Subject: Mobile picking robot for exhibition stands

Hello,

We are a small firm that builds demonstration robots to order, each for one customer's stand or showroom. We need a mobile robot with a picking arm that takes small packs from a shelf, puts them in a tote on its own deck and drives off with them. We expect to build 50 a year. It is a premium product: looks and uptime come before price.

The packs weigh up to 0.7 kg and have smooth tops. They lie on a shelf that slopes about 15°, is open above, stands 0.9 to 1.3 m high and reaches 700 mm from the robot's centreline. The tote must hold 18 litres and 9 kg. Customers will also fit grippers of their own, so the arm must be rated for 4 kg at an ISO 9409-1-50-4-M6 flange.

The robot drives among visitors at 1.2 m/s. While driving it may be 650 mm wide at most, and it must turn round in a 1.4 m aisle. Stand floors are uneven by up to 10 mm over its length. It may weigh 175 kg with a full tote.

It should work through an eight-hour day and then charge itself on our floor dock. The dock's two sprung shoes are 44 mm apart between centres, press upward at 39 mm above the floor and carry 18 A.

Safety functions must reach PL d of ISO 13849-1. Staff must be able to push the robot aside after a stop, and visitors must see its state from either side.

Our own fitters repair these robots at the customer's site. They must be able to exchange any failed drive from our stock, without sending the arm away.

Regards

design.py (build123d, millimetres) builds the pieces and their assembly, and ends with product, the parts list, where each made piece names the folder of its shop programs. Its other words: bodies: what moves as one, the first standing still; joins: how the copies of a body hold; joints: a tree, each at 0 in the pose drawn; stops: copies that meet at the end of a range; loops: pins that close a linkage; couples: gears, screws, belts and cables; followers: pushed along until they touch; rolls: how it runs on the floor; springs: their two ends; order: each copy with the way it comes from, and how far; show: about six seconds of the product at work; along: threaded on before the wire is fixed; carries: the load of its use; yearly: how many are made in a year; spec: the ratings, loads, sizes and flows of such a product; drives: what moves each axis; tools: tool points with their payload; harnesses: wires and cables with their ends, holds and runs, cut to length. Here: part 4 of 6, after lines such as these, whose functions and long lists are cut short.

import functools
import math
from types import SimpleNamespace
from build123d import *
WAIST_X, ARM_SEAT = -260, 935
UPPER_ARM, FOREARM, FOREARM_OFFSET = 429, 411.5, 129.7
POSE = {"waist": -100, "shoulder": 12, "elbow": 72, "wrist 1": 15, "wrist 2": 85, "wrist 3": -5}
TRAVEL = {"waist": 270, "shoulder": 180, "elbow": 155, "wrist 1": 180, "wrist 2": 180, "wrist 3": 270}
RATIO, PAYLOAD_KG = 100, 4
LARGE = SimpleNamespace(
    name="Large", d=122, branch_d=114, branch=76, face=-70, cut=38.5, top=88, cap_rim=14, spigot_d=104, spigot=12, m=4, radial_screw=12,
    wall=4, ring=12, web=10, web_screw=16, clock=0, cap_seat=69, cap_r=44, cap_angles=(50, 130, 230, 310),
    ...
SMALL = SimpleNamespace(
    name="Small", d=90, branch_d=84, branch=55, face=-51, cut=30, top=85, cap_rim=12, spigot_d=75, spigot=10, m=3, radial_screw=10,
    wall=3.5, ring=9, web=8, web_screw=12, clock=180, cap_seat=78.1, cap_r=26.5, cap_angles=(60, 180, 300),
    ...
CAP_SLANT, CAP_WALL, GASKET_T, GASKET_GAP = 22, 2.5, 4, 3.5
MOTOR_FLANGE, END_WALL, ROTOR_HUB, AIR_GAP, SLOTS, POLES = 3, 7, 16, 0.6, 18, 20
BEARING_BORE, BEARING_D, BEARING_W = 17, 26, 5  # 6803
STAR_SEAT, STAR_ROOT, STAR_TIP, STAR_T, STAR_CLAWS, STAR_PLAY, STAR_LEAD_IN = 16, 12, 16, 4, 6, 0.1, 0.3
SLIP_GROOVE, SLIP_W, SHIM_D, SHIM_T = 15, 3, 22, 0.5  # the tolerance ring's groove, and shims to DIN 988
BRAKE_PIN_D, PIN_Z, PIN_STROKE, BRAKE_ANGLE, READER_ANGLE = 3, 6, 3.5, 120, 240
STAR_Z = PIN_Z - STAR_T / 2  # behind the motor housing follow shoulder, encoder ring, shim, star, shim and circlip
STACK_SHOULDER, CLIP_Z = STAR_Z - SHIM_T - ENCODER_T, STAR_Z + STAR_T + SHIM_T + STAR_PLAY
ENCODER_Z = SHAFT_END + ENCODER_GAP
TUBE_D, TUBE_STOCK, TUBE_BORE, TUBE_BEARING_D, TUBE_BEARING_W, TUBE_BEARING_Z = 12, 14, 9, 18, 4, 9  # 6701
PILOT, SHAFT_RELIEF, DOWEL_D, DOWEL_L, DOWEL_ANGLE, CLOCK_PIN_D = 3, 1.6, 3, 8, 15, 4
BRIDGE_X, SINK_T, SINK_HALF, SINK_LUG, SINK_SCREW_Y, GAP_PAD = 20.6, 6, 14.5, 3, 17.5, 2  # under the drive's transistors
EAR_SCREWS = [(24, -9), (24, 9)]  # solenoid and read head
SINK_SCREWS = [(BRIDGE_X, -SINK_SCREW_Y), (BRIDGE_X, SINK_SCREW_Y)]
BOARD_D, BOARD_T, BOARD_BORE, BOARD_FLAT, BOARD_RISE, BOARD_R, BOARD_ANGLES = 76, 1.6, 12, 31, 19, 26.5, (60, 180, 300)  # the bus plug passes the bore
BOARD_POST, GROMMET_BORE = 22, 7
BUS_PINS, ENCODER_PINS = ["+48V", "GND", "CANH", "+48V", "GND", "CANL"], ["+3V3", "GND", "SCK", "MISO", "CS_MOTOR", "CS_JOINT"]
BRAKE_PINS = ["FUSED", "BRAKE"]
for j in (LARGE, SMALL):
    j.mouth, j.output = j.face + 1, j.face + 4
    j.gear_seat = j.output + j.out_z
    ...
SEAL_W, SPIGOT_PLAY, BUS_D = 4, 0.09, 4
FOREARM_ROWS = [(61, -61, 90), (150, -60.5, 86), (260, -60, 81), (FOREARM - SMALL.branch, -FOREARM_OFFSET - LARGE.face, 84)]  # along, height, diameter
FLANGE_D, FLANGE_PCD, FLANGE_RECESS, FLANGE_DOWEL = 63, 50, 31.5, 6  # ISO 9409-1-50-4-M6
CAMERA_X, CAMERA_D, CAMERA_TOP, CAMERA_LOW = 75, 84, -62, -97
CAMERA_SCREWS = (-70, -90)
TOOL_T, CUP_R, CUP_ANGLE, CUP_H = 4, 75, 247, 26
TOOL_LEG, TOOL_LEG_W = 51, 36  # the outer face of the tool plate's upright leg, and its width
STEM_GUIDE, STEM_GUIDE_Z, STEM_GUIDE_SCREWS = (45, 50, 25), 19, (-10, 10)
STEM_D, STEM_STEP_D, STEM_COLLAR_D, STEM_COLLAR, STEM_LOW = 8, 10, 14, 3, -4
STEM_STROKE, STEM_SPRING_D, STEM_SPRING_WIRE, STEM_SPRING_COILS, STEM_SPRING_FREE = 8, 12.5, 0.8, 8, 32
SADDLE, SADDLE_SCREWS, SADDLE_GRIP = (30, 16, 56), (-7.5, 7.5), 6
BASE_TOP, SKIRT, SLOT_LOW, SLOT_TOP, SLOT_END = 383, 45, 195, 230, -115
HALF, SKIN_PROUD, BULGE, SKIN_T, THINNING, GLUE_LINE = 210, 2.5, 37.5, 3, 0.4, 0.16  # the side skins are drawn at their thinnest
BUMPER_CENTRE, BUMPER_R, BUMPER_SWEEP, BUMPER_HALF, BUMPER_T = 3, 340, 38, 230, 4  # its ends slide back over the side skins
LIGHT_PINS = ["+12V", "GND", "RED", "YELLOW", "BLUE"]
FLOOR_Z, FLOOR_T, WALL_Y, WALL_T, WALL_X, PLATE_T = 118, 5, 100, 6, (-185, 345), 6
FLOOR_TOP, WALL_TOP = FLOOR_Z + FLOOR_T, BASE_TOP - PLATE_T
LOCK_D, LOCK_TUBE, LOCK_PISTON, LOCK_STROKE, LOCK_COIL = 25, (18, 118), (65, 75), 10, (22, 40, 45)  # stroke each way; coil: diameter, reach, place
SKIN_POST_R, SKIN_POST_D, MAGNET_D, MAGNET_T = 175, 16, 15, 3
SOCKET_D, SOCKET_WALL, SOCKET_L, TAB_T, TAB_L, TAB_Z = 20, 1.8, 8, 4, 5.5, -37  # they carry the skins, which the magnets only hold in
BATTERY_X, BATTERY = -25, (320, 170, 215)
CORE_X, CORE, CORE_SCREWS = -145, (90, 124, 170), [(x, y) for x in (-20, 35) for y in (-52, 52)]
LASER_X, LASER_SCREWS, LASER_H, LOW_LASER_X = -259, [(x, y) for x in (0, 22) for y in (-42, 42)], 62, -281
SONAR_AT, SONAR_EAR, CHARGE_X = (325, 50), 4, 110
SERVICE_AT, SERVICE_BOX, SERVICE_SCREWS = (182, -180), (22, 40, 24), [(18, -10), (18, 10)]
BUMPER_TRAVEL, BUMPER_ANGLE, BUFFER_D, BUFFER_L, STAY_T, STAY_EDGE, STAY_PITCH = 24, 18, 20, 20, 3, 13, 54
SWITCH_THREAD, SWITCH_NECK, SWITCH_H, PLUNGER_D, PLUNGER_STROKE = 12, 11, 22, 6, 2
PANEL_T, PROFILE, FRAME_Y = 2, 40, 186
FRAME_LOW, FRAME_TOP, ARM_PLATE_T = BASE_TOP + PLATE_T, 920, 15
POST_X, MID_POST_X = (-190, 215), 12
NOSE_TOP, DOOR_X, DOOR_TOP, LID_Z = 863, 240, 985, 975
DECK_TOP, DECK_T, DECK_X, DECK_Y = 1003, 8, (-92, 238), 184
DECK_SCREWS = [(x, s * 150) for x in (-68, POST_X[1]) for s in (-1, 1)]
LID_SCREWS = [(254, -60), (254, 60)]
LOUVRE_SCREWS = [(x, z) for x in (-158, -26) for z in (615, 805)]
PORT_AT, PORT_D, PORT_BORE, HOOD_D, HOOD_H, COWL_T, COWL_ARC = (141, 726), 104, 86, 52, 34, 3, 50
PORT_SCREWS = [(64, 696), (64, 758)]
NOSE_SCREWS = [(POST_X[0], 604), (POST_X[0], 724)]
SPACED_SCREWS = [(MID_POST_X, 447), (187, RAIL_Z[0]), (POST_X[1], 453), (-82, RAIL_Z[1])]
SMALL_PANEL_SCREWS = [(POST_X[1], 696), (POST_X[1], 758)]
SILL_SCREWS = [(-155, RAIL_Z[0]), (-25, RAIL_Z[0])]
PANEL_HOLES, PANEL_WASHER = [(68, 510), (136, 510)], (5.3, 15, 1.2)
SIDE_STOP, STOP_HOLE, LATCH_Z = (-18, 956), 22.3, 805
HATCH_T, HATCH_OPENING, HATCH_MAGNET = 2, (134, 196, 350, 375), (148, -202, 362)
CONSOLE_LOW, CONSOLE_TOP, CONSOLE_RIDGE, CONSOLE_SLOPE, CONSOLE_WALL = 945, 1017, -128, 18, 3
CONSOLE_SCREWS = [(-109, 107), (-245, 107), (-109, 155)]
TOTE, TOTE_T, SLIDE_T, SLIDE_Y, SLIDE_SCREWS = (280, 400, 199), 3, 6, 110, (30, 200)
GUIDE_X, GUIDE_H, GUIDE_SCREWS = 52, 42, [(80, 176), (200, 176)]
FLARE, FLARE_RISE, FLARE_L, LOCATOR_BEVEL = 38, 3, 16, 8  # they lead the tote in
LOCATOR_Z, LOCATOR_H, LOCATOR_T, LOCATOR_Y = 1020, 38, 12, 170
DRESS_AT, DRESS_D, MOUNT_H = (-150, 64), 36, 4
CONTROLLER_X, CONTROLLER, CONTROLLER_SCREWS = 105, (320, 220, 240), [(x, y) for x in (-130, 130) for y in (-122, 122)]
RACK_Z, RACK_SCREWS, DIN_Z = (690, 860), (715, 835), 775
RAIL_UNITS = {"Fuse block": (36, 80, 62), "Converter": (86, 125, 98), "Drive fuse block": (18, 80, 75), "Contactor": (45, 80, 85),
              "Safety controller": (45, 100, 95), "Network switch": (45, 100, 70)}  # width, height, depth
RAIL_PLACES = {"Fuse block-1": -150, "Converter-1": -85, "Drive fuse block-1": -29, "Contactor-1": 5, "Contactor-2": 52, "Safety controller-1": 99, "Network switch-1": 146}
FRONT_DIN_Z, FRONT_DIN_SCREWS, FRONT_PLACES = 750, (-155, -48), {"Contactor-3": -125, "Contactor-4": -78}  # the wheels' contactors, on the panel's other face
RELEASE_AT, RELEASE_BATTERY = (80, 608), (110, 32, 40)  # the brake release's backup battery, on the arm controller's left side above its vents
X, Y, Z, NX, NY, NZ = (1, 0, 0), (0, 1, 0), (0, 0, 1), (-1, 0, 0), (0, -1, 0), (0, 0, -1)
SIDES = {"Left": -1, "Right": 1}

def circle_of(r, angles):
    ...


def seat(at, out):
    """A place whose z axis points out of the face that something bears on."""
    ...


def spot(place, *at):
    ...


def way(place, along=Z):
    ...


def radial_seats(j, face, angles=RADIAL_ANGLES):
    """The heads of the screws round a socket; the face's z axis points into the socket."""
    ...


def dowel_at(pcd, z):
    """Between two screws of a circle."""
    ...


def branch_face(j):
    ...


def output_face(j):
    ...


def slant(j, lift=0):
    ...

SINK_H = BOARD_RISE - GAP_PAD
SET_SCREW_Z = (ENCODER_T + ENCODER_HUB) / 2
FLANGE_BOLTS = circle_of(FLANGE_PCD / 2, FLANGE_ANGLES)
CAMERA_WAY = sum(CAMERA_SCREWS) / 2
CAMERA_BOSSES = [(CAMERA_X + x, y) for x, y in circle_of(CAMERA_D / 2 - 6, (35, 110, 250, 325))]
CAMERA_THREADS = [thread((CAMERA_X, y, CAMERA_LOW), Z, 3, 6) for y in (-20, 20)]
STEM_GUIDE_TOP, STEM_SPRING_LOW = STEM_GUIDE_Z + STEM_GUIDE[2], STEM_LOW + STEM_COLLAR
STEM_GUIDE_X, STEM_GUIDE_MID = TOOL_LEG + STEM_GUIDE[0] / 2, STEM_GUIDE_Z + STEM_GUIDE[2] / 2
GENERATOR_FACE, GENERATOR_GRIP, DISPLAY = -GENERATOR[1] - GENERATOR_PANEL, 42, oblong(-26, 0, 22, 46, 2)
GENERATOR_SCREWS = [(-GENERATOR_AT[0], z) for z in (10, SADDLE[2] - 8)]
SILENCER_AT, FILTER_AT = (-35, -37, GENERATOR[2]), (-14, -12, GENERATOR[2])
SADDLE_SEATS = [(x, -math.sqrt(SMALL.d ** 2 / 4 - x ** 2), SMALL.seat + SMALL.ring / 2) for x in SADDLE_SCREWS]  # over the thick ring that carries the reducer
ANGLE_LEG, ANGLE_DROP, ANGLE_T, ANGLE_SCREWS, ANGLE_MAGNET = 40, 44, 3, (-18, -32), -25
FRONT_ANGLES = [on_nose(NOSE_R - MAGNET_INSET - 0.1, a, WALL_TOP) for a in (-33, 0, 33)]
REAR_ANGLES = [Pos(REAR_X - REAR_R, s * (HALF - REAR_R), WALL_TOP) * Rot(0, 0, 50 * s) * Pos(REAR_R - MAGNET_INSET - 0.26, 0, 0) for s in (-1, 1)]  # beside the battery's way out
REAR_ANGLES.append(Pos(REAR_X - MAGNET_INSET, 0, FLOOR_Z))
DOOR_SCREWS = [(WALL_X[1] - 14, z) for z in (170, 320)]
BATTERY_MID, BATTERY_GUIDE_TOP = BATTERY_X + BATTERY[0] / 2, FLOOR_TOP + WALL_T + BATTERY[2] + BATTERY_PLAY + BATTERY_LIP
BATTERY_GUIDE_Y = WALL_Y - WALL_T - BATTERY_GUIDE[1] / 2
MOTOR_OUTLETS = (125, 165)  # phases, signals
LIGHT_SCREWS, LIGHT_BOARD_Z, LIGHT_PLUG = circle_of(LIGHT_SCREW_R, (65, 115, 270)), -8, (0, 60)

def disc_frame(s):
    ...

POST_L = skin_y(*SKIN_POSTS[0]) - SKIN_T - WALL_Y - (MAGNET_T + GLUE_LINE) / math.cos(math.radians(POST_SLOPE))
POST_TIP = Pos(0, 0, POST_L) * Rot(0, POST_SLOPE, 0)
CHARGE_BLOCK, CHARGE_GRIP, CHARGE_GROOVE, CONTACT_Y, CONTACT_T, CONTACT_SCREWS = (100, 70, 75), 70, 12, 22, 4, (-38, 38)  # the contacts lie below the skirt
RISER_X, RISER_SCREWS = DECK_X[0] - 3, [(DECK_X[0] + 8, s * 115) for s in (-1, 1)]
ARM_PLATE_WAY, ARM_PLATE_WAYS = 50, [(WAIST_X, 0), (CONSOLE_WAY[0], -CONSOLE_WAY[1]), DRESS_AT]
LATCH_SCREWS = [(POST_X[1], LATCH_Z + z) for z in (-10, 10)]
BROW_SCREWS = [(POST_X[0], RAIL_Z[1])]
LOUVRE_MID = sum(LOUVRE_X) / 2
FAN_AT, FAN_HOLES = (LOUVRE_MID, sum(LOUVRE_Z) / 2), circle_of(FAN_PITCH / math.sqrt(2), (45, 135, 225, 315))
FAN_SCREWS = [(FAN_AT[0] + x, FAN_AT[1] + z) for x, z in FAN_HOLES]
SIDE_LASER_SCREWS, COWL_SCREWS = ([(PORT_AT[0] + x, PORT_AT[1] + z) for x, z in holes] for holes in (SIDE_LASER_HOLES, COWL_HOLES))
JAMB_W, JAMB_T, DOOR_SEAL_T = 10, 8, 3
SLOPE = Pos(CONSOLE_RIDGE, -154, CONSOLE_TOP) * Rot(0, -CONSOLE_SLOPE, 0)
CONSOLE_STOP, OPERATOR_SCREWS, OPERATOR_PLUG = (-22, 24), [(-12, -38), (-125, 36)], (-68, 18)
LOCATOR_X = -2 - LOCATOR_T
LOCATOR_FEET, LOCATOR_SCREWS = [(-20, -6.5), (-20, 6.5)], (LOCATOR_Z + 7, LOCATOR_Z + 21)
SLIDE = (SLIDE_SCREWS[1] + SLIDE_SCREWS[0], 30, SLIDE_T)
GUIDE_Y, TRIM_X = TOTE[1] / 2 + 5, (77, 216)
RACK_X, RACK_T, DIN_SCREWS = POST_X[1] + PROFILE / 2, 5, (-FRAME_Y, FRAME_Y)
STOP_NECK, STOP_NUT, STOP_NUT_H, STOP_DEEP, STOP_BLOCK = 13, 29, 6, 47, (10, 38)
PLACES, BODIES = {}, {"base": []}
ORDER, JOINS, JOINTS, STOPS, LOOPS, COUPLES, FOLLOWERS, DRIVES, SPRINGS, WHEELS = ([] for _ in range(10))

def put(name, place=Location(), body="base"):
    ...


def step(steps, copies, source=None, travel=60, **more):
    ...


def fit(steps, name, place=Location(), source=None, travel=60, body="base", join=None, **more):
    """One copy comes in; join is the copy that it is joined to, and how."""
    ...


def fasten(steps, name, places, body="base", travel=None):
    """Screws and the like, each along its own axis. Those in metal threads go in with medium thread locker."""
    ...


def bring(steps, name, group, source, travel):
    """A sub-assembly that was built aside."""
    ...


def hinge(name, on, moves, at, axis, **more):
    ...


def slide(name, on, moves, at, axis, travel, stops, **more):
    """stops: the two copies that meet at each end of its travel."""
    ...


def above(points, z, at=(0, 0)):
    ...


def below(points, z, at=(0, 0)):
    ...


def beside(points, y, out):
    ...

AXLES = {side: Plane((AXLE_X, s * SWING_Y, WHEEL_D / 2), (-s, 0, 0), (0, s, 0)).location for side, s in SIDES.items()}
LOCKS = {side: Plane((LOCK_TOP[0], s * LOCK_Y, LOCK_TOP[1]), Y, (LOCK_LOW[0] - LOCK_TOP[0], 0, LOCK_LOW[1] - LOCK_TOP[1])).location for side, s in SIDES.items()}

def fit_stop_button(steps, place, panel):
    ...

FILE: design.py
def fit_deck():
    fit(ORDER, "Riser", source=Z, travel=20)
    fasten(ORDER, "Button screw M4x8", above(RISER_SCREWS, ARM_SEAT + PANEL_T))
    fasten(ORDER, "Standoff M6x60", above(DECK_SCREWS, ARM_SEAT))
    fasten(ORDER, "Standoff M4x40", above(LID_SCREWS, ARM_SEAT))
    console = []
    fit(console, "Left console")
    step(console, [put("Operator panel", SLOPE), put("Operator screen", SLOPE)], way(SLOPE), 20)
    JOINS.append(["Operator screen-1", "Operator panel-1", "glue"])
    fasten(console, "Button screw M4x8", [SLOPE * p for p in below(OPERATOR_SCREWS, -CONSOLE_WALL)])
    fit(console, "Stop button collar", SLOPE * Pos(*CONSOLE_STOP, 0), way(SLOPE), 20)
    fit_stop_button(console, TOP_BUTTON, CONSOLE_WALL + 2)
    fit(ORDER, "Console plinth", Pos(0, 0, CONSOLE_LOW) * Rot(180, 0, 0), Z, 80)
    fit(ORDER, "Console plinth", Pos(0, 0, ARM_SEAT), Z, 80)
    bring(ORDER, "console", console, Z, 80)
    fit(ORDER, "Right console", source=Z, travel=80)
    fasten(ORDER, "Tapping screw 2.9x32", below([(x, s * y) for x, y in CONSOLE_SCREWS for s in (-1, 1)], FRAME_TOP))
    fit(ORDER, "Deck", source=Z, travel=30)
    fasten(ORDER, "Sunk screw M6x16", above(DECK_SCREWS, DECK_TOP))


def fit_panels():
    fit(ORDER, "Nose panel", source=NX, travel=200)
    face = FRAME_Y + PROFILE / 2
    for side, s in SIDES.items():
        out, group, flat = (0, s, 0), [], lambda t: Pos(0, s * (face + t / 2) - t / 2, 0)
        panel = fit(group, f"{side} side panel")
        fit(group, "Fan", beside([FAN_AT], s * (HALF - PANEL_T), -s)[0], (0, -s, 0), 30)
        fasten(group, "Fan screw", beside(FAN_SCREWS, s * HALF, s), travel=20)
        fit(group, "Louvre", Pos(LOUVRE_MID, s * HALF, 0) * Rot(0, 0, 90 - 90 * s), out, 20)
        fasten(group, "Tapping screw 2.9x9.5", beside(LOUVRE_SCREWS, s * (HALF - PANEL_T), -s))
        port, eye = [], beside([PORT_AT], s * face, s)[0]
        fit(port, f"{side} port plate", flat(PANEL_T))
        fit(port, "Laser cowl", eye, out, 20)
        fasten(port, "Tapping screw 2.9x9.5", beside(COWL_SCREWS, s * face, -s))
        fit(port, "Side laser", eye, (0, -s, 0), 40)
        fasten(port, "Sunk screw M3x10", beside(SIDE_LASER_SCREWS, s * (face + PANEL_T), s))
        bring(group, f"{side.lower()} side laser", port, (0, -s, 0), 60)
        fasten(group, "Button screw M4x8", beside(PORT_SCREWS, s * HALF, s))
        fasten(group, "Nut M4", beside(PORT_SCREWS, s * face, -s), travel=10)
        JOINS.extend([spacer, panel, "glue"] for spacer in fasten(group, "Panel spacer", beside(SPACED_SCREWS + LATCH_SCREWS, s * (HALF - PANEL_T), -s), travel=50))
        if s < 0:
            fit_stop_button(group, SIDE_BUTTON, PANEL_T)
        corner = Pos(RACK_X + JAMB_W / 2, s * face, FRAME_LOW)
        jamb = fit(ORDER, "Door jamb", corner * Pos(0, -s * JAMB_T / 2, 0), X, 20, join=(f"Post-{3 + s}", "glue"))
        fit(ORDER, "Door seal", corner * Pos(0, s * DOOR_SEAL_T / 2, 0), out, 20, join=(jamb, "glue"))
        bring(ORDER, f"{side.lower()} panel", group, out, 80)
        fit(ORDER, "Sill", flat(2 * PANEL_T), out, 20)
        fit(ORDER, "Corner pad", flat(2 * PANEL_T), out, 20, join=(f"Post-{2 + s}", "glue"))
        washered = NOSE_SCREWS + BROW_SCREWS + SPACED_SCREWS[:-1]
        fasten(ORDER, "Large washer M5", beside(washered, s * HALF, s), travel=10)
        fasten(ORDER, "Button screw M5x12", beside(washered, s * (HALF + PANEL_WASHER[2]), s) + beside(SPACED_SCREWS[-1:] + SILL_SCREWS, s * HALF, s))
        fasten(ORDER, "Button screw M4x12", beside(SMALL_PANEL_SCREWS, s * HALF, s))
    door = []
    shell = fit(door, "Rear door")
    fit(door, "Door lid", source=Z, travel=20, join=(shell, "weld"))  # TIG stitches from below
    bring(ORDER, "rear door", door, X, 150)
    fasten(ORDER, "Button screw M4x8", above(LID_SCREWS, LID_Z + PANEL_T))
    for s in (-1, 1):
        fit(ORDER, "Latch", beside([(POST_X[1], LATCH_Z)], s * HALF, s)[0], (0, s, 0), 20)
        fasten(ORDER, "Button screw M4x12", beside(LATCH_SCREWS, s * (HALF + 1.5), s))


def fit_skin(name, magnets, keepers, source, carrier=None, carriers=(), extras=lambda group, skin: None):
    group = []
    skin = fit(group, name)
    for place, keeper in zip(magnets, keepers):
        JOINS.append([fit(group, "Magnet", place, way(place, NZ), 10, join=(skin, "glue")), keeper, "magnet"])
    for place in carriers:
        fit(group, carrier, place, [-a for a in source], 15, join=(skin, "glue"))
    extras(group, skin)
    bring(ORDER, name.lower(), group, source, 180)


def fit_light_disc(s, group, skin):
    disc = disc_frame(s)
    lamp = fit(group, "Light ring", disc, way(disc), 30, join=(skin, "glue"))
    fit(group, "Light board", disc * Pos(0, 0, LIGHT_BOARD_Z), way(disc), 30)
    fasten(group, "Tapping screw 2.9x9.5", [disc * p for p in above(LIGHT_SCREWS, LIGHT_BOARD_Z + BOARD_T)])
    fit(group, "Disc cover", disc, way(disc), 20, join=(lamp, "glue"))


def fit_skins(angles):
    ORDER.append({"put": [put("Battery door")], "path": [[0, 0, -10], [70, 0, 0]]})
    for s in (-1, 1):
        fasten(ORDER, "Button screw M4x8", beside(DOOR_SCREWS, s * (WALL_Y + PANEL_T), s))
    pad = lambda places: [place * Pos(0, 0, ANGLE_MAGNET) * Rot(0, 90, 0) for place in places]
    bumper = []
    shell = fit(bumper, "Bumper", body="bumper")
    fit(bumper, "Slot floor", source=Z, travel=20, body="bumper", join=(shell, "glue"))
    bring(ORDER, "bumper", bumper, NX, 140)
    fasten(ORDER, "Button screw M6x10", [place * Pos(0, 0, BUFFER_L + BUMPER_T + 0.15) for place in PLACES["Rubber mount"]], "bumper")
    tabs = lambda places: [place * Pos(MAGNET_T, 0, TAB_Z) for place in places]
    fit_skin("Front skin", pad(FRONT_ANGLES), angles[:3], NX, "Skin tab", tabs(FRONT_ANGLES))
    fit_skin("Rear skin", pad(REAR_ANGLES), angles[3:], X, "Skin tab", tabs(REAR_ANGLES))
    for k, (side, s) in enumerate(SIDES.items()):
        posts = {f"Skin post-{n + 1}": PLACES["Skin post"][n] for n in range(3 * k, 3 * k + 3)}
        fit_skin(f"{side} side skin", [post * POST_TIP for post in posts.values()], posts, (0, s, 0),
                 "Skin socket", [post * Pos(0, 0, POST_L) for post in posts.values()], functools.partial(fit_light_disc, s))
    fit_skin("Service hatch", [seat(HATCH_MAGNET, NY)], angles[-1:], NY)


def fit_tote():
    for side, s in SIDES.items():
        fit(ORDER, "Tote slide", Pos(SLIDE[0] / 2, s * SLIDE_Y, DECK_TOP), Z, 20)
        fasten(ORDER, "Sunk screw M4x12", [Pos(x, s * SLIDE_Y, DECK_TOP + SLIDE_T) for x in SLIDE_SCREWS])
        guide = fit(ORDER, f"{side} tote guide", source=Z, travel=20)
        fasten(ORDER, "Button screw M4x8", [Pos(x, s * y, DECK_TOP + PANEL_T) for x, y in GUIDE_SCREWS])
        lip = Pos(0, s * GUIDE_Y, DECK_TOP + GUIDE_H + FLARE_RISE) * Rot(-s * FLARE, 0, 0) * Pos(0, -s * PANEL_T / 2, FLARE_L)
        fit(ORDER, "Edge trim", lip, way(lip), 20, join=(guide, "clamp"))
        fit(ORDER, "Locator bracket", Pos(LOCATOR_X, s * LOCATOR_Y, 0), Z, 20)
        fasten(ORDER, "Button screw M4x8", above(LOCATOR_FEET, DECK_TOP + PANEL_T, (LOCATOR_X, s * LOCATOR_Y)))
    fit(ORDER, "Tote locator", Pos(LOCATOR_X + LOCATOR_T / 2, 0, LOCATOR_Z), Z)
    fasten(ORDER, "Button screw M4x12", [seat((LOCATOR_X - PANEL_T, s * LOCATOR_Y, z), NX) for s in (-1, 1) for z in LOCATOR_SCREWS])
    tote = fit(ORDER, "Tote", Pos(0, 0, DECK_TOP + SLIDE_T), Z, 80)
    JOINS.extend([tote, f"Tote slide-{k}", "rests"] for k in (1, 2))


def build_joint(name, j, on, moves, housing_moves):
    """One joint module, built on the bench: its steps, and its copies by their role."""
    (h, o), steps, rotor_body = FRAMES[name], [], name + " rotor"
    case, output = (moves, on) if housing_moves else (on, moves)
    back, front, up = way(h), way(h, NZ), lambda z: h * Pos(0, 0, z)
    sleeve = fit(steps, f"{j.name} motor housing", h, body=case)
    stator = [put(f"{j.name} {part}", up(j.stack_z), case) for part in ("stator", "windings")]
    step(steps, stator, front, 70)
    JOINS.append([stator[0], sleeve, "glue"])
    shell = []
    casting = fit(shell, "Hand housing" if case == "hand" else f"{j.name} housing", h, body=case)
    fit(shell, "Dowel 3x8", h * Pos(*dowel_at(j.gear_pcd, j.gear_seat + 0.3)), front, 40, case, (casting, "press"))
    bring(steps, name + " housing", shell, back, 110)
    gear, flange_seat = [], Pos(0, 0, j.gear_seat) * Rot(180, 0, 0)
    unit = [put(f"{j.name} reducer", h * flange_seat, case), put(f"{j.name} reducer output", o * flange_seat, output), put(f"{j.name} wave generator", h * flange_seat, rotor_body)]
    step(gear, unit)
    fit(gear, "Dowel 3x8", o * Pos(*dowel_at(j.out_pcd, j.output - DOWEL_L / 2)), front, 10, output, (unit[1], "press"))
    spindle = []
    shaft = fit(spindle, f"{j.name} rotor shaft", h, body=rotor_body)
    steady = [put(f"Tube bearing {part} ring", up(j.input + TUBE_BEARING_Z), body) for part, body in (("outer", rotor_body), ("inner", output))]
    step(spindle, steady, front, 30)
    JOINS.append([steady[0], shaft, "press"])
    bring(gear, name + " rotor shaft", spindle, back, 20)
    fasten(gear, "Cap screw M3x20", [h * p for p in above(circle_of(j.in_pcd / 2, 6), j.input + ROTOR_HUB)], rotor_body)
    rotor = fit(gear, f"{j.name} rotor", up(j.stack_z), back, 50, rotor_body, (shaft, "glue"))
    bring(steps, name + " gear", gear, front, 110)
    fasten(steps, f"Cap screw M{j.m}x{j.gear_screw}", [h * p for p in below(circle_of(j.gear_pcd / 2, 12), j.gear_seat - j.gear_t)], case)
    rings = [put("Bearing outer ring", up(j.rear - BEARING_W), case), put("Bearing inner ring", up(j.rear - BEARING_W), rotor_body)]
    step(steps, rings, back)
    JOINS.append([rings[1], shaft, "press"])
    fit(steps, "Motor encoder ring", up(j.rear + STACK_SHOULDER), back, 60, rotor_body, (shaft, "glue"))
    fit(steps, "Brake shim", up(j.rear + STAR_Z - SHIM_T), back, 60, rotor_body)
    clutch = fit(steps, f"{j.name} tolerance ring", up(j.rear + PIN_Z - SLIP_W / 2), back, 60, rotor_body, (shaft, "press"))
    fit(steps, "Brake star", up(j.rear + STAR_Z), back, 60, rotor_body, (clutch, "press"))  # a sprung fit that slips in an emergency stop
    fit(steps, "Brake shim", up(j.rear + STAR_Z + STAR_T), back, 60, rotor_body)
    fit(steps, "Brake circlip", up(j.rear + CLIP_Z), back, 60, rotor_body, (shaft, "snap"))
    fit(steps, f"{j.name} seal", up(j.mouth), front, 20, case, (casting, "press"))
    hub = []
    flange = fit(hub, f"{j.name} output flange", o, body=output)
    tube = fit(hub, f"{j.name} centre tube", o, back, 20, output, (flange, "press"))
    fit(hub, "Tube bush", o * Pos(0, 0, j.output - j.web), front, 40, output, (tube, "press"))
    bring(steps, name + " output", hub, front, 130)
    fasten(steps, f"Cap screw M{j.m}x{j.web_screw}", [o * p for p in below(circle_of(j.out_pcd / 2, 12), j.output - j.web)], output)
    brake, reader = up(j.rear) * Rot(0, 0, BRAKE_ANGLE), up(j.rear) * Rot(0, 0, READER_ANGLE)
    solenoid = [put("Brake solenoid", brake, case), put("Brake pin", brake, name + " brake pin")]
    step(steps, solenoid, back)
    encoder = up(j.rear + ENCODER_Z) * Rot(0, 0, 180)  # its screw faces the low side of the housing's rim
    fit(steps, "Joint encoder ring", encoder, back, 60, output)
    fasten(steps, "Set screw M2x3", [encoder * seat((TUBE_D / 2 + 3, 0, SET_SCREW_Z), X)], output)
    head = fit(steps, "Encoder read head", reader, back, 60, case)
    fasten(steps, "Cap screw M2.5x8", [base * p for base in (brake, reader) for p in above(EAR_SCREWS, 2)], case)
    sink = fit(steps, "Heat block", up(j.rear), back, 60, case)
    fasten(steps, "Cap screw M2.5x8", [h * p for p in above(SINK_SCREWS, j.rear + SINK_LUG)], case)
    fit(steps, "Gap pad", h * Pos(BRIDGE_X, 0, j.rear + SINK_H), back, 60, case, (sink, "glue"))
    posts, top = circle_of(BOARD_R, BOARD_ANGLES), j.rear + BOARD_RISE + BOARD_T
    fasten(steps, f"Standoff M3x{BOARD_RISE}", [h * p for p in above(posts, j.rear)], case)
    pillars = fasten(steps, "Standoff M3x40", [h * p for p in above(circle_of(j.cap_r, j.cap_angles), j.rear) if j is LARGE], case)
    drive = []
    board = fit(drive, "Drive board", up(j.rear + BOARD_RISE), body=case)
    fit(drive, "Bus grommet", up(j.rear + BOARD_RISE), body=case, in_place="opened")
    bring(steps, name + " drive", drive, back, 60)
    keepers = [fasten(steps, "Cap screw M3x6" if j is LARGE and angle != 180 else f"Standoff M3x{BOARD_POST}", [h * p], case)[0] for angle, p in zip(BOARD_ANGLES, above(posts, top))]
    hinge(name, on, moves, spot(h, 0, 0, 0), back, range=[-TRAVEL[name] - POSE[name], TRAVEL[name] - POSE[name]])
    hinge(rotor_body, case, rotor_body, spot(h, 0, 0, 0), back)
    slide(name + " brake", case, name + " brake pin", spot(brake, 24, 0, PIN_Z), way(brake, X), (-PIN_STROKE, 0), [solenoid] * 2, holds_by=solenoid)  # drawn with the coil on
    COUPLES.append({"follows": rotor_body, "drive": name, "ratio": RATIO if housing_moves else -RATIO, "between": [unit[2], unit[0] if housing_moves else unit[1]], "unit": True})
    DRIVES.append({"joint": name, "by": [stator[0], rotor], "rated": j.rated, "peak": j.peak, "speed": j.speed, "brake": True})
    MODULES[name] = SimpleNamespace(j=j, h=h, o=o, case=case, shaft_post=keepers[1], branch_post=(pillars or keepers)[-1], last=keepers[-1],
                                    winding=stator[1], solenoid=solenoid[0], head=head, board=board, flange=flange)
    return steps


def close_socket(j, face, body, band, spigot, clock=0):
    pin = radial_seats(j, face, [clock])[0]
    fit(ORDER, "Dowel 4x8", pin * Pos(0, 0, -DOWEL_L), way(pin), 12, body, (spigot, "press"))  # driven on through to part the joint
    fasten(ORDER, f"Sunk screw M{j.m}x{j.radial_screw}", radial_seats(j, face), body)
    fit(ORDER, f"{j.name} {band}", face, body=body, in_place="opened")  # stretched over the joint


def fit_arm():
    links = ["base", "shoulder", "upper arm", "forearm", "wrist", "hand", "tool"]
    sizes = dict(zip(POSE, [LARGE] * 3 + [SMALL] * 3))
    for k, (name, j) in enumerate(sizes.items()):
        (h, o), on, moves = FRAMES[name], links[k], links[k + 1]
        group = build_joint(name, j, on, moves, housing_moves=k < 2)
        bring(ORDER, name + " module", group, way(h) if k < 2 else way(h, NX), 30)
        if k < 2:
            close_socket(j, o * output_face(j), on, "joint band", MODULES[name].flange)
        else:
            close_socket(j, h * branch_face(j), on, "link band" if k < 4 else "joint band", spigot)
        spigot = MODULES[name].flange
        if name == "shoulder":
            spigot = fit(ORDER, "Upper arm", h * Pos(j.branch, 0, 0) * Rot(0, 90, 0), way(h, X), 30, moves)
            close_socket(j, h * branch_face(j), moves, "link band", spigot)
        if name == "elbow":
            spigot = fit(ORDER, "Forearm", o * Pos(0, 0, j.face), way(o, NZ), 30, moves)
            close_socket(j, o * output_face(j), moves, "joint band", MODULES[name].flange)


def fit_caps():
    for name, m in MODULES.items():
        j, lid = m.j, []
        shell = fit(lid, f"{j.name} cap", m.h, body=m.case)
        fit(lid, f"{j.name} cap gasket", m.h * slant(j, GASKET_GAP - GASKET_T) * Pos(0.7, 0, 0), way(m.h, NZ), 60, m.case, (shell, "glue"))
        bring(ORDER, name + " cap", lid, way(m.h), 75)
        fasten(ORDER, "Cap screw M3x8", [m.h * p for p in above(circle_of(j.cap_r, j.cap_angles), j.cap_seat + 3)], m.case)


def fit_tool_flange():
    o, down, head = FRAMES["wrist 3"][1], way(TOOL, NZ), []
    flange = fit(head, "Tool flange", o, body="tool")
    fit(head, "Dowel 6x10", TOOL * Pos(FLANGE_PCD / 2, 0, -4), down, 15, "tool", (flange, "press"))
    fit(head, "Camera housing", o, way(o, X), 30, "tool")
    fasten(head, "Button screw M4x10", [o * Pos(SMALL.branch_d / 2 + 5, 0, z) * Rot(0, 90, 0) for z in CAMERA_SCREWS], "tool")
    fit(head, "Cable bush", o * Pos(SMALL.spigot_d / 2 - 1, 0, CAMERA_WAY) * Rot(0, 90, 0), body="tool", join=(flange, "press"),
        path=[[14 * a for a in way(o, X)], [30 * a for a in down]])
    bring(ORDER, "tool flange", head, down, 30)
    close_socket(SMALL, o * output_face(SMALL), "tool", "joint band", MODULES["wrist 3"].flange, SMALL.clock)

def fit_tool():
    o, down, eye = FRAMES["wrist 3"][1], way(TOOL, NZ), []
    fit(eye, "Camera window", o * Pos(0, 0, CAMERA_LOW - 3), body="tool")
    fit(eye, "Camera", o, way(o), 20, "tool")
    fasten(eye, "Cap screw M3x8", [o * p for p in below([t["from"][:2] for t in CAMERA_THREADS], CAMERA_LOW - 3)], "tool")
    bring(ORDER, "camera", eye, down, 50)
    fasten(ORDER, "Tapping screw 2.9x9.5", [o * p for p in below(CAMERA_BOSSES, CAMERA_LOW - 3)], "tool")
    tool, plate, up = [], TOOL * Rot(0, 0, CUP_ANGLE), lambda z: STEM * Pos(0, 0, z)
    fit(tool, "Tool plate", plate, body="tool")
    guide = fit(tool, "Stem guide", plate * Pos(STEM_GUIDE_X, 0, STEM_GUIDE_Z), way(plate, X), 20, "tool")
    fasten(tool, "Button screw M4x16", [plate * seat((TOOL_LEG - TOOL_T, y, STEM_GUIDE_MID), NX) for y in STEM_GUIDE_SCREWS], "tool")
    plunger = []
    stem = fit(plunger, "Suction stem", STEM, body="stem")
    step(plunger, [put(name, up(STEM_LOW), "stem") for name in ("Cup fitting", "Suction cup")], down, 15)
    spring = fit(plunger, "Stem spring", up(STEM_SPRING_LOW), way(TOOL), 50, "tool")
    bring(tool, "suction stem", plunger, down, 35)
    elbow = fit(tool, "Hose fitting", HOSE_ELBOW, way(TOOL), 10, "stem")
    bring(ORDER, "suction tool", tool, down, 70)
    fasten(ORDER, "Button screw M6x12", [TOOL * p for p in below(FLANGE_BOLTS, -TOOL_T)], "tool")
    slide("stem", "tool", "stem", spot(STEM, 0, 0, STEM_GUIDE_MID), way(TOOL), (0, STEM_STROKE), [(elbow, guide), (stem, guide)])
    SPRINGS.append({"copy": spring, "from": ["tool", spot(STEM, 0, 0, STEM_GUIDE_Z)], "to": ["stem", spot(STEM, 0, 0, STEM_SPRING_LOW)]})


def fit_generator():
    h, unit = FRAMES["wrist 3"][0], []
    fit(ORDER, "Generator saddle", h, way(h, NY), 20, "hand")
    fasten(ORDER, "Cap screw M4x12", [h * seat((x, y - SADDLE_GRIP, z), NY) for x, y, z in SADDLE_SEATS], "hand", 25)
    step(unit, [put(name, PUMP, "hand") for name in ("Vacuum generator", "Generator display")])
    for name, at in (("Silencer", SILENCER_AT), ("Vent filter", FILTER_AT)):
        fit(unit, name, PUMP * Pos(*at), way(h), 10, "hand")
    bring(ORDER, "generator", unit, way(h, NY), 40)
    fasten(ORDER, "Cap screw M4x50", [PUMP * p for p in beside(GENERATOR_SCREWS, -GENERATOR_GRIP, -1)], "hand", 70)


# ======== Wiring
# 25.6 V, battery, first outlet, 40 A: the core's computer and charger; it does not reach the wheel drivers.
#   From the core's 24 V, 1 A: the four lasers and the bumper switches. From its 12 V, 1 A: sonars, light discs, operator panel. Charging contacts: 18 A.
# 25.6 V, battery, second outlet, 40 A: fuse block, converter. Behind the block's 3 A fuse: safety controller and network switch.
#   Behind its 30 A fuse and the third and fourth contactors: the core's drive inlet. That alone feeds the two 20 A drivers (10 A a motor, 16 A peak, on MR60 plugs)
#   and the brake outputs, which hold the wheel brakes off and the suspension locks open. Encoders and Hall sensors have a cable and plug of their own.
#   Behind its second 3 A fuse, ahead of all contactors: the release battery, which passes the supply on and takes over when the main battery is flat.
#   Behind that: the core's brake release inlet, 1.2 A. It runs through the panel's hold-to-run button (RELEASE FEED, RELEASE)
#   and blocking diodes to both wheel brakes and suspension locks, never to the drivers, so the robot can be pushed after a stop or with the arm out.
# 48 V, converter, 12.5 A (27 A for 5 s): drive fuse block. Behind its 4 A fuse the arm controller's computer; behind its 10 A fuse and the first two contactors the drive bus.
#   The bus (9 A on two wires a pole, with a twisted CAN pair) runs from board to board in leads that unplug, and the last board terminates the pair.
#   Each board feeds its motor (12 A, 15 A peak) and, behind a 0.5 A fuse, its brake, its logic and, with 3.3 V, its encoders.
# 24 V, arm controller, limited to 0.5 A: the camera, over the coax that brings back its pictures and buttons, and that each board passes on.
# 24 V, arm controller, 2 A: fans and vacuum generator.
# Either stop button opens both channels of the safety controller; the safety laser and the bumper switches do so through the core's safe output (CLEAR).
#   It tells the core and the arm controller at once, and they brake with their motors; 1.3 s later it drops all four contactors, whatever these two do:
#   the arm's pins, the wheel brakes and the suspension locks fall in (stop category 1). It resets only when all mirror contacts have closed.
#   It closes the wheels' contactors only while the arm controller reports the arm at home over the tote (PARKED), so arm and wheels never draw their full current together.

HARNESSES, COLOURS = [], ("brown", "blue", "white", "yellow", "green", "grey", "violet", "red", "black")
STOP_CHANNELS = ["STOP1", "BACK1", "STOP2", "BACK2"]
PANEL_PINS = ["+12V", "GND", "TX", "RX", "ON", "KEY", "RELEASE FEED", "RELEASE"]


def end(on, by, at, out, place=Location(), **more):
    more.update({k: way(place, more[k]) for k in ("row", "exit") if k in more})
    return {"on": on, "by": by, "at": spot(place, *at), "out": way(place, out), **more}


def socket(board, ref, **more):
    return {"board": board, "ref": ref, **more}


def tie(host, at, out, along, d, place=Location(), body="base"):
    """Sticks a mount on the host; gives the hold of a bundle that is tied to it."""
    foot = place * Plane(at, along, out).location
    return {"tie": fit(ORDER, "Tie mount", foot, way(foot), 6, body, (host, "glue")), "at": spot(foot, 0, 0, MOUNT_H + d / 2 + 0.2), "along": way(foot, X)}


def cradle(j, host, body, place, d, slope):
    """The same on a joint's barrel: z of the place is the barrel's axis, and x points to the bundle, which climbs round the barrel at this slope."""
    mount = fit(ORDER, j.name + " cradle", place, way(place, X), 6, body, (host, "glue"))
    return {"tie": mount, "at": spot(place, (j.d + d) / 2 + MOUNT_H + 0.2, 0, 0), "along": way(place * Rot(-slope, 0, 0), Y)}


def ties(host, xs, y, z, out, d):
    """A straight row of them along x, with the free lengths between."""
    return [stop for x in xs for stop in (abs(xs.step) + 2, tie(host, (x, y, z), out, X, d))][1:]


def harness(name, ends, *runs, cover=None, after=None, **content):
    """Laid at this step of the order, or after the copy named. A run lists ends by name, holds, free lengths, and the points that the fitter leads it through."""
    holds, laid = {}, []

    def named(stop):
        if not isinstance(stop, dict):
            return stop
        key = next((k for k, hold in holds.items() if hold is stop), f"hold {len(holds) + 1}")
        holds[key] = stop
        return key

    for run in runs:
        run, coat = run if isinstance(run, tuple) else (run, cover)
        laid.append({"via": [named(stop) for stop in run], **({"cover": coat} if coat else {})})
    HARNESSES.append({"name": name, "after": after or ORDER[-1]["put"][-1], "ends": ends, "holds": holds, "runs": laid, **content})


def leads(name, a, b, wires, *via, cover=None):
    """Single wires from pin to like pin: net, size and colour, amps."""
    harness(name, {"a": a, "b": b}, ["a", *via, "b"], cover=cover, wires=[[net, f"a.{k}", f"b.{k}", wire, amps] for k, (net, wire, amps) in enumerate(wires, 1)])


def cable(name, a, b, kind, d, amps, *via):
    harness(name, {"a": a, "b": b}, ["a", *via, "b"], cables=[{"kind": kind, "d": d, "from": "a", "to": "b", "amps": amps}])


def cored(name, a, b, kind, d, cores, *via, cover=None):
    """A jacketed cable from pin to like pin: net, colour, amps."""
    harness(name, {"a": a, "b": b}, ["a", *via, "b"], cover=cover,
            cables=[{"kind": kind, "d": d, "from": "a", "to": "b", "cores": [[net, str(k), str(k), colour, amps] for k, (net, colour, amps) in enumerate(cores, 1)]}])


def coloured(nets, amps):
    return [(net, colour, amps) for net, colour in zip(nets, COLOURS)]


def pair(plus, size, amps):
    return [(plus, size + " red", amps), ("GND", size + " black", amps)]


def coded(nets, size, amps):
    return [(net, f"{size} {colour}", amps) for net, colour in zip(nets, COLOURS)]


def wire_module(name):
    m, title = MODULES[name], name.capitalize()
    j, h, top = m.j, m.h, m.j.rear + BOARD_RISE + BOARD_T
    coil = end(m.winding, "lead", (j.lead_r, 0, j.stack_z + j.stack + j.winding), Z, h, row=Y, pitch=1.8)
    size, free, bow = ("AWG16 PTFE", 78, 43) if j is LARGE else ("AWG20 PTFE", 70, 38)
    leads(title + " motor", coil, socket(m.board, "J3", fitted_in_place=True), coded("UVW", size, j.amps),
          free, spot(h, j.lead_r, 0, j.rear + 1), spot(h, bow - 2, 0, top - 2), spot(h, bow, 0, top + 17), spot(h, bow - 6, 0, top + 24))
    brake, reader = h * Rot(0, 0, BRAKE_ANGLE), h * Rot(0, 0, READER_ANGLE)
    round_board = lambda side: (48, spot(side, 36, 0, top - 2), spot(side, 34, 0, top + 9), spot(side, 28, 0, top + 15))
    leads(title + " brake", end(m.solenoid, "lead", (32, 0, j.rear + 8), X, brake, row=Y, pitch=1), socket(m.board, "J4"),
          coded(BRAKE_PINS, "AWG28 PTFE", 0.05), *round_board(brake))
    leads(title + " encoders", end(m.head, "lead", (28, 0, j.rear + 8), X, reader, row=Y, pitch=1), socket(m.board, "J5"),
          coded(ENCODER_PINS, "AWG28 PTFE", 0.05), *round_board(reader))


def lead_end(name, through_shaft, **when):
    """Where a lead meets a joint's board: its plugs, their tails to the tie on a post, and the way on from there.
    That is an open loop over the board and down the hollow shaft, or past the motor into the branch."""
    m = MODULES[name]
    j, at, side = m.j, functools.partial(spot, m.h), m.j.sleeve_d / 2 + 3
    over = functools.partial(spot, m.h * Pos(0, 0, j.rear + BOARD_RISE + BOARD_T))
    if through_shaft:
        refs, colour, hold = ("J1", "J6"), "black", {"tie": m.shaft_post, "at": over(-21.7, 0, 15), "along": way(m.h, (0, 0.88, -0.47)), **when}
        tails = [50, over(-3, 21, 23), over(-15, 12, 15)], [61, over(-32, 12, 4), over(-27, 16, 7), over(-22, 9, 10)]
        onward = [over(-18, -9, 19), over(-9, -10, 20), over(-2, -4, 15), over(0, 0, 3), at(0, 0, j.rear), at(0, 0, j.output - j.web)]
    else:
        place, along = ((26.5, -28.7, 14), (0.85, 0.3, -0.45)) if j is LARGE else ((15.5, -18.2, 14), (0.25, 0, -1))
        refs, colour, hold = ("J2", "J7"), "natural", {"tie": m.branch_post, "at": over(*place), "along": way(m.h, along), **when}
        tails = [38 if j is LARGE else 27], [85 if j is LARGE else 70, over(-30, -12, 4), over(-16, -12, 8), over(-5, -17, 15), over(8, -17, 22)]
        onward = [over(side - 2, -10, 2), at(side, -2, j.rear - 5)]
    plugs = {f"{name} {what}": socket(m.board, ref, keyed=colour, **when) for what, ref in zip(("bus", "video"), refs)}
    plugs[name + " video"]["exit"] = way(m.h, Y if through_shaft else NY)
    return SimpleNamespace(plugs=plugs, tails=[[plug, *tail, hold] for plug, tail in zip(plugs, tails)], way=[hold, *onward])


def coax(d, a, b):
    return {"kind": "50 ohm micro coax, PTFE robot cable", "d": d, "from": a, "to": b, "amps": 0.2}


def bus_lead(title, a, b, amps, after, free, *via, cover=None):
    """From the end nearer the controller to the next board. Where a joint twists it, its wires lie loose."""
    (bus_a, video_a), (bus_b, video_b) = a.plugs, b.plugs
    wire = {"+48V": "AWG20 flex PTFE red", "GND": "AWG20 flex PTFE black", "CANH": "AWG26 flex PTFE yellow, twisted with CANL", "CANL": "AWG26 flex PTFE green, twisted with CANH"}
    harness(title, {**a.plugs, **b.plugs}, *a.tails, ([a.way[0], free, *a.way[1:], *via, *b.way[::-1]], cover), *b.tails, after=after, cables=[coax(1.13, video_a, video_b)],
            wires=[[net, f"{bus_a}.{pin}", f"{bus_b}.{pin}", wire[net], 0.05 if "CAN" in net else amps / 2] for pin, net in enumerate(BUS_PINS, 1)])


def wire_arm():
    """Each module gets its own lead through its shaft on the bench, and is tested and exchanged with it. The lead plugs in under the neighbour's cap as the two are joined.
    A joint's whole travel twists its lead by 640 degrees a metre at most (waist 760, last joint 900); no wire in it is over 1.4 across."""
    own = {name: lead_end(name, True) for name in MODULES}
    for name in MODULES:
        wire_module(name)
        own[name].plugs[name + " bus"]["fitted_in_place"] = True
    waist, shoulder, elbow, first, second, last = MODULES.values()
    joined = lambda name: {"after": f"@{name} module"}
    next_board = lambda name: lead_end(name, False, **joined(name))
    under_plate, fork = {**tie("Arm plate-1", (WAIST_X + 50, 0, FRAME_TOP), NZ, X, BUS_D), "after": ORDER[-1]["put"][-1]}, {"at": [-65, -5, 740], "along": [-0.4, 0, 0.9]}
    cabinet = SimpleNamespace(plugs={"bus": controller("Mini-Fit 2x3", -145, 0, **joined("waist")), "video": controller("SMA", -145, -22, **joined("waist"))},
                              tails=[(["bus", 105, fork, 250, (-130, 0, 860), under_plate], "braid"), ["video", 105, fork]], way=[under_plate, (WAIST_X, 0, ARM_SEAT + 10)])
    bus_lead("Waist lead", cabinet, own["waist"], 9, waist.last, 355)
    bus_lead("Shoulder lead", lead_end("waist", False, **joined("shoulder")), own["shoulder"], 7, shoulder.last, 290)
    bus_lead("Upper arm lead", lead_end("shoulder", False), next_board("elbow"), 4, "Upper arm-1", 490, *[spot(shoulder.h, x, 0, 0) for x in (LARGE.branch, UPPER_ARM - LARGE.branch)], cover="braid")
    bus_lead("Elbow lead", own["elbow"], next_board("wrist 1"), 3, elbow.last, 665, *[spot(elbow.o, x, 0, LARGE.face + z) for x, z, _ in FOREARM_ROWS[:3]])
    bus_lead("Wrist 1 lead", own["wrist 1"], next_board("wrist 2"), 2, first.last, 285)
    bus_lead("Wrist 2 lead", own["wrist 2"], next_board("wrist 3"), 1, second.last, 285)
    start, video, eye = own["wrist 3"], "wrist 3 video", functools.partial(spot, last.o * Pos(0, 0, CAMERA_WAY))
    relief = {**tie("Camera housing-1", (CAMERA_X - 16, 4, CAMERA_TOP - 3), NZ, Y, 1, last.o, "tool"), "after": ORDER[-1]["put"][-1]}
    harness("Wrist 3 lead", {video: start.plugs[video], "camera": end("Camera-1", "U.FL", (CAMERA_X - 4, -8, CAMERA_WAY), NX, last.o, exit=Y)}, start.tails[1],
            [start.way[0], 300, *start.way[1:], eye(2, 0, 8), eye(30, 0, 0), eye(50, -1, 0), eye(58, -12, 5), relief, 70, eye(61, 22, 7), eye(68, 16, 0), "camera"],
            after=last.last, cables=[coax(0.81, video, "camera")])


def core(by, x, y, z, out, **more):
    return end("Core-1", by, (CORE_X + x, y, FLOOR_TOP + z), out, **more)


def wire_base():
    top, under = CORE[2], FLOOR_Z - 9
    for k, (side, s) in enumerate(SIDES.items(), 1):
        out, flank = (0, s, 0), s * CORE[1] / 2
        outlet = lambda y, pitch: end(f"Gear motor-{k}", "lead", (34 * s, y, -30), (s, 0, 0), AXLES[side], row=Y, pitch=pitch)
        leads(side + " wheel phases", outlet(MOTOR_OUTLETS[0], 4), core("MR60", 25, flank, 130, out, row=X), coded("UVW", "AWG14 silicone", 20), 145, (-95, s * 122, 243), cover="sleeve")
        cored(side + " wheel signals", outlet(MOTOR_OUTLETS[1], 1.4), core("Micro-Fit 2x5", 15, flank, 150, out, row=X), "9x0.14 screened robot cable", 5.7,
              coloured(["BRAKE", "BRAKE BACK", "+5V", "GND", "HALL1", "HALL2", "HALL3", "A", "B"], 0.3), 160, (-105, s * 125, 270))
        coil = end(f"Suspension lock-{k}", "lead", (0, 10 - LOCK_COIL[1], LOCK_COIL[2] - LOCK_COIL[0] / 2), NZ, LOCKS[side], row=X)
        cored(side + " suspension lock", coil, core("Micro-Fit 2x1", -10, flank, 158, out, row=X), "2x0.25 cable", 3.5, coloured(["BRAKE", "BRAKE BACK"], 0.25),
              175, (58, s * 122, 300), (15, s * 118, 322), *ties(f"{side} chassis wall-1", range(-30, -91, -60), s * WALL_Y, 336, out, 3.5), 130, (-145, s * 115, 300))
        cored(side + " light disc", core("JST PH 5", 15, flank, 110, out, row=X), socket(f"Light board-{k}", "J1"), "5x0.14 cable", 4, coloured(LIGHT_PINS, 0.3),
              255, (-122, s * 130, 243), (-55, s * 182, 266))
        cored(side + " bumper switch", end(f"Bumper switch-{k}", "lead", (8, 0, SWITCH_H - 6), X, PLACES["Bumper switch"][k - 1], row=Y), core("Micro-Fit 2x2", -12, flank, 96, out, row=X),
              "4x0.14 cable", 3.5, coloured(STOP_CHANNELS, 0.02), 105, (-190, s * 80, 182), (-172, s * 88, 208), cover="sleeve")  # sleeved against the edge of the wall's window
        cable(side + " sonar", end(f"Sonar pair-{k}", "lead", (SONAR_AT[0], s * SONAR_AT[1], under), NX, row=Y), core("JST PH 4", 18, s * 27, 3, NZ, row=Y, keyed=side),
              "4x0.14 cable", 3.5, 0.05,
              37, *ties("Chassis floor-1", range(290, -71, -120), s * SONAR_AT[1], FLOOR_Z, NZ, 3.5), 85, (-112, s * 33, 100))
    contacts = {side: end(f"Charging contact-{k}", "solder", (CHARGE_X - 60, s * CONTACT_Y, FLOOR_Z - CHARGE_BLOCK[2] - CONTACT_T / 2), NX) for k, (side, s) in enumerate(SIDES.items(), 1)}
    meet = tie("Chassis floor-1", (-30, 0, FLOOR_Z), NZ, X, 6)
    harness("Charging", {**contacts, "core": core("XT60", 10, 0, 3, NZ, row=Y)}, ["Left", 122, meet, 130, (-115, 0, 88), "core"], ["Right", 122, meet],
            wires=[["CHARGE", "Left.1", "core.1", "AWG12 silicone red", 18], ["GND", "Right.1", "core.2", "AWG12 silicone black", 18]])
    cable("Safety laser", end("Safety laser-1", "lead", (LASER_X + 37, 38, FLOOR_TOP + LASER_H), Z), core("Micro-Fit 2x4", -33, 48, top, Z, row=Y), "8x0.14 cable", 5, 0.2, 226, (-240, 42, 300), (-210, 46, 335))
    cable("Low laser", end("Low laser-1", "lead", (LOW_LASER_X + 25, 0, 88), X), core("Micro-Fit 2x2", -12, -22, 3, NZ, row=Y), "4x0.14 cable", 4, 0.15, 135, (-185, -15, 86))
    rear, high = BATTERY_X + BATTERY[0], WALL_TOP - 12
    for side, s, name, plug, d, wires in (("Left", -1, "Battery power", "XT90", 13, pair("+24V", "AWG8 silicone", 25)), ("Right", 1, "Battery data", "Micro-Fit 2x2", 4.5, coded(["WAKE", "GND", "CANH", "CANL"], "AWG24", 0.05))):
        leads(name, end("Battery-1", plug, (rear, s * 62, 290), X, row=Y), core(plug, 30, s * 45, top, Z, row=Y), wires, 180, (rear + 38, s * 70, 325), (rear, s * 82, high),
              *ties(f"Battery guide-{1 + (s > 0)}", range(235, 34, -100), s * BATTERY_GUIDE_Y, BATTERY_GUIDE_TOP, Z, d), 195, cover="sleeve" * (s > 0))


def wire_service_port():
    x, y = SERVICE_AT
    cable("Service port", end("Service socket-1", "RJ45", (x, y + SERVICE_BOX[1] / 2, WALL_TOP - 14), Y, row=X), core("RJ45", -12, -CORE[1] / 2, 128, NY, row=Z), "Cat6", 4, 0,
          155, (x - 5, -115, 330), (130, -110, 312), tie("Left chassis wall-1", (80, -WALL_Y, 312), NY, X, 4), 122, tie("Left chassis wall-1", (-40, -WALL_Y, 312), NY, X, 4), 185, (-140, -130, 295))


def terminals(unit, out, y=0, x=20, pitch=8):
    """A row of screw terminals on the top or bottom of a unit on the rail."""
    high = RAIL_UNITS[unit.rpartition("-")[0]][1]
    x, along, z = (RACK_X - x, FRONT_PLACES[unit], FRONT_DIN_Z) if unit in FRONT_PLACES else (RACK_X + RACK_T + x, RAIL_PLACES[unit], DIN_Z)
    return end(unit, "ferrule", (x, along + y, z + out[2] * high / 2), out, row=Y, pitch=pitch)


def controller(by, x, y, **more):
    return end("Arm controller-1", by, (CONTROLLER_X + x, y, CONTROLLER_TOP), Z, row=Y, **more)


def wire_cabinet():
    heavy, drive, light, x = pair("+24V", "AWG8 silicone", 25), pair("+48V", "2.5 mm2", 12.5), pair("+24V", "0.5 mm2", 0.3), RACK_X + RACK_T + 20
    fuses, converter, drive_fuses, first, second, safety, switch = (functools.partial(terminals, unit) for unit in RAIL_PLACES)
    leads("Cabinet feed", end("Battery-1", "XT90", (BATTERY_X + BATTERY[0], 0, 290), X, row=Y, keyed="alike"), fuses(NZ), heavy,
          200, (333, -5, 325), (308, -20, BASE_TOP), tie("Arm controller-1", (CONTROLLER_X + CONTROLLER[0] / 2, -35, 450), X, Z, 13),  # holds it clear of the floor's window
          255, (280, -70, 500), (265, -135, 530), tie("Post-2", (POST_X[1], PROFILE / 2 - FRAME_Y, 600), Y, Z, 13), 145)
    leads("Converter input", fuses(Z), converter(Z, -15), heavy, 115, (x, -131, 872))
    leads("Converter output", converter(Z, 15), drive_fuses(Z), drive, 100, (x, -48, 868))
    leads("Fused drive supply", drive_fuses(NZ), first(NZ, 6), drive, 80, (x, -9, 702))
    leads("Contactor link", first(Z), second(Z), drive, 85, (x, 28, 848))
    leads("Drive supply", second(NZ), controller("XT60", 70, 30), drive, 140, (225, 40, 672))
    leads("Computer supply", drive_fuses(NZ, x=40), controller("XT30", 70, -58), pair("+48V", "1.5 mm2", 2), 160, (235, -48, 668))
    control, wheels = coded(["COIL", "GND", "MIRROR", "MIRROR BACK"], "0.5 mm2", 0.3), pair("+24V", "AWG10 silicone", 21)
    for name, contactor, out, free in (("First", first, NZ, 130), ("Second", second, Z, 80)):
        leads(name + " contactor control", safety(out, x=50, pitch=5), contactor(out, x=50, pitch=5), control, free)
    third, fourth = (functools.partial(terminals, unit, pitch=10) for unit in FRONT_PLACES)
    leads("Fused wheel supply", fuses(NZ, -6, 45, 10), third(NZ), wheels, 190, (x + 18, -145, 662), (x - 28, -128, 655))
    leads("Wheel contactor link", third(Z), fourth(Z), wheels, 110, (RACK_X - 20, -101, 835))
    leads("Wheel supply", fourth(NZ, -8), core("Powerpole 2", 2, -28, CORE[2], Z, row=Y), wheels,
          115, *ties("Arm controller-1", range(145, -36, -90), -95, CONTROLLER_TOP, Z, 10), 410, (-125, -60, 580), (CORE_X, -30, BASE_TOP))
    release = lambda out: end("Release battery-1", "lead", (RELEASE_AT[0] + out[0] * RELEASE_BATTERY[0] / 2, -CONTROLLER[1] / 2 - 6, RELEASE_AT[1]), out, row=Z, pitch=3)
    beside_controller = lambda at: tie("Arm controller-1", (at, -CONTROLLER[1] / 2, RELEASE_AT[1]), NY, X, 4)
    leads("Brake release supply", fuses(NZ, -10, 33, 6), release(X), pair("+24V", "0.5 mm2", 1.3),
          200, (x + 5, -160, 660), (235, -135, 612), beside_controller(195), 61)
    leads("Brake release", release(NX), core("Micro-Fit 2x1", 24, -6, CORE[2], Z, row=Y, keyed="blue"), pair("+24V", "0.5 mm2", 1.2),
          61, beside_controller(-35), 385, (-105, -85, 560), (-135, -10, BASE_TOP))
    for name, contactor, y, z, free in (("Third", third, 11, 846, 160), ("Fourth", fourth, -11, 822, 105)):
        leads(name + " contactor control", safety(Z, y, 41, 5), contactor(Z, x=50, pitch=5), control,
              185, (x + 5, 70 + y, 878), (x - 35, 45 + y, 868), tie("Mounting panel-1", (RACK_X, -5, z), NX, Y, 5), free)
    leads("Safety supply", fuses(Z, -8, 36), safety(Z, x=62), light, 335, (x + 30, -140, 870), (x + 42, 70, 870))
    leads("Switch supply", fuses(NZ, 8, 36), switch(NZ, x=42), light, 370, (x + 25, -115, 680), (x + 35, 120, 675))
    port = lambda y: {**switch(NZ, y), "by": "RJ45", "keyed": "alike"}
    over_controller = lambda y: tie("Arm controller-1", (CONTROLLER_X - 140, y, CONTROLLER_TOP), Z, X, 5)
    cable("Arm network", port(-12), controller("RJ45", -15, 70), "Cat6", 5, 0, 245, (215, 120, 668), (135, 85, 700))
    cable("Base network", port(12), core("RJ45", 0, 45, CORE[2], Z, row=Y), "Cat6", 5, 0, 340, (215, 145, 655), over_controller(95), 405, (-140, 70, 570), (CORE_X, 45, BASE_TOP))
    cored("Base stop line", safety(NZ, x=14, pitch=5), core("Micro-Fit 2x3", 0, 10, CORE[2], Z, row=Y, keyed="yellow"), "6x0.25 cable", 5, coloured(STOP_CHANNELS + ["CLEAR1", "CLEAR2"], 0.05),
          350, (210, 80, 655), over_controller(35), 425, (-135, 25, 590), (CORE_X, 10, BASE_TOP))
    cored("Arm stop line", safety(NZ, x=32, pitch=5), controller("Micro-Fit 2x3", 150, 95, keyed="yellow"), "6x0.25 cable", 5, coloured(STOP_CHANNELS + ["PARKED1", "PARKED2"], 0.05), 90)


def wire_stop_button(name, k, place, x, breakout, *via):
    ends = {side: end(f"Stop button contacts-{k}", "ferrule", (0, s * (STOP_BLOCK[1] / 2 - 3), 8 - STOP_DEEP), (0, s, 0), place, row=X, pitch=STOP_BLOCK[0]) for side, s in SIDES.items()}
    bow = lambda s: spot(place, 0, s * 27, -STOP_DEEP - 6)
    harness(name, {**ends, "safety": terminals("Safety controller-1", Z, x=x)}, ["Left", 105, bow(-1), breakout], ["Right", 105, bow(1), breakout], ([breakout, *via, "safety"], "sleeve"),
            wires=[[f"{net}{pin}", f"{side}.{pin}", f"safety.{2 * pin - (side == 'Left')}", "0.5 mm2 " + colour, 0.02] for pin in (1, 2) for side, net, colour in (("Left", "TEST", "blue"), ("Right", "STOP", "white"))])


def wire_controls():
    x, y = ARM_PLATE_WAYS[1]
    under_plate, under_bar = (lambda y: tie("Arm plate-1", (-68, y, FRAME_TOP), NZ, X, 5)), (lambda y: tie("Cross bar-1", (POST_X[1], y, FRAME_TOP), NZ, X, 5))
    wire_stop_button("Console stop", 1, TOP_BUTTON, 12, {"at": [x + 12, y, FRAME_TOP - 5], "along": list(Z)}, 110, (x + 35, y, 885), under_plate(y), 415, under_bar(99), 105)
    wire_stop_button("Side stop", 2, SIDE_BUTTON, 30, {"at": spot(SIDE_BUTTON, 0, 0, -120), "along": list(Y)}, 350, (20, -40, 900), under_bar(63), 125)
    cored("Operator panel", end("Operator panel-1", "lead", (*OPERATOR_PLUG, -6), NZ, SLOPE, row=Y, pitch=1.4), core("Micro-Fit 2x4", -25, -40, CORE[2], Z, row=Y), "8x0.25 cable", 5.6,
          [(net, colour, 1.2 if "RELEASE" in net else 0.25) for net, colour in zip(PANEL_PINS, COLOURS)],
          395, (x - 12, y, ARM_SEAT), tie("Post-1", (POST_X[0], PROFILE / 2 - FRAME_Y, 660), Y, Z, 5.6), 400, (CORE_X - 25, -45, BASE_TOP))
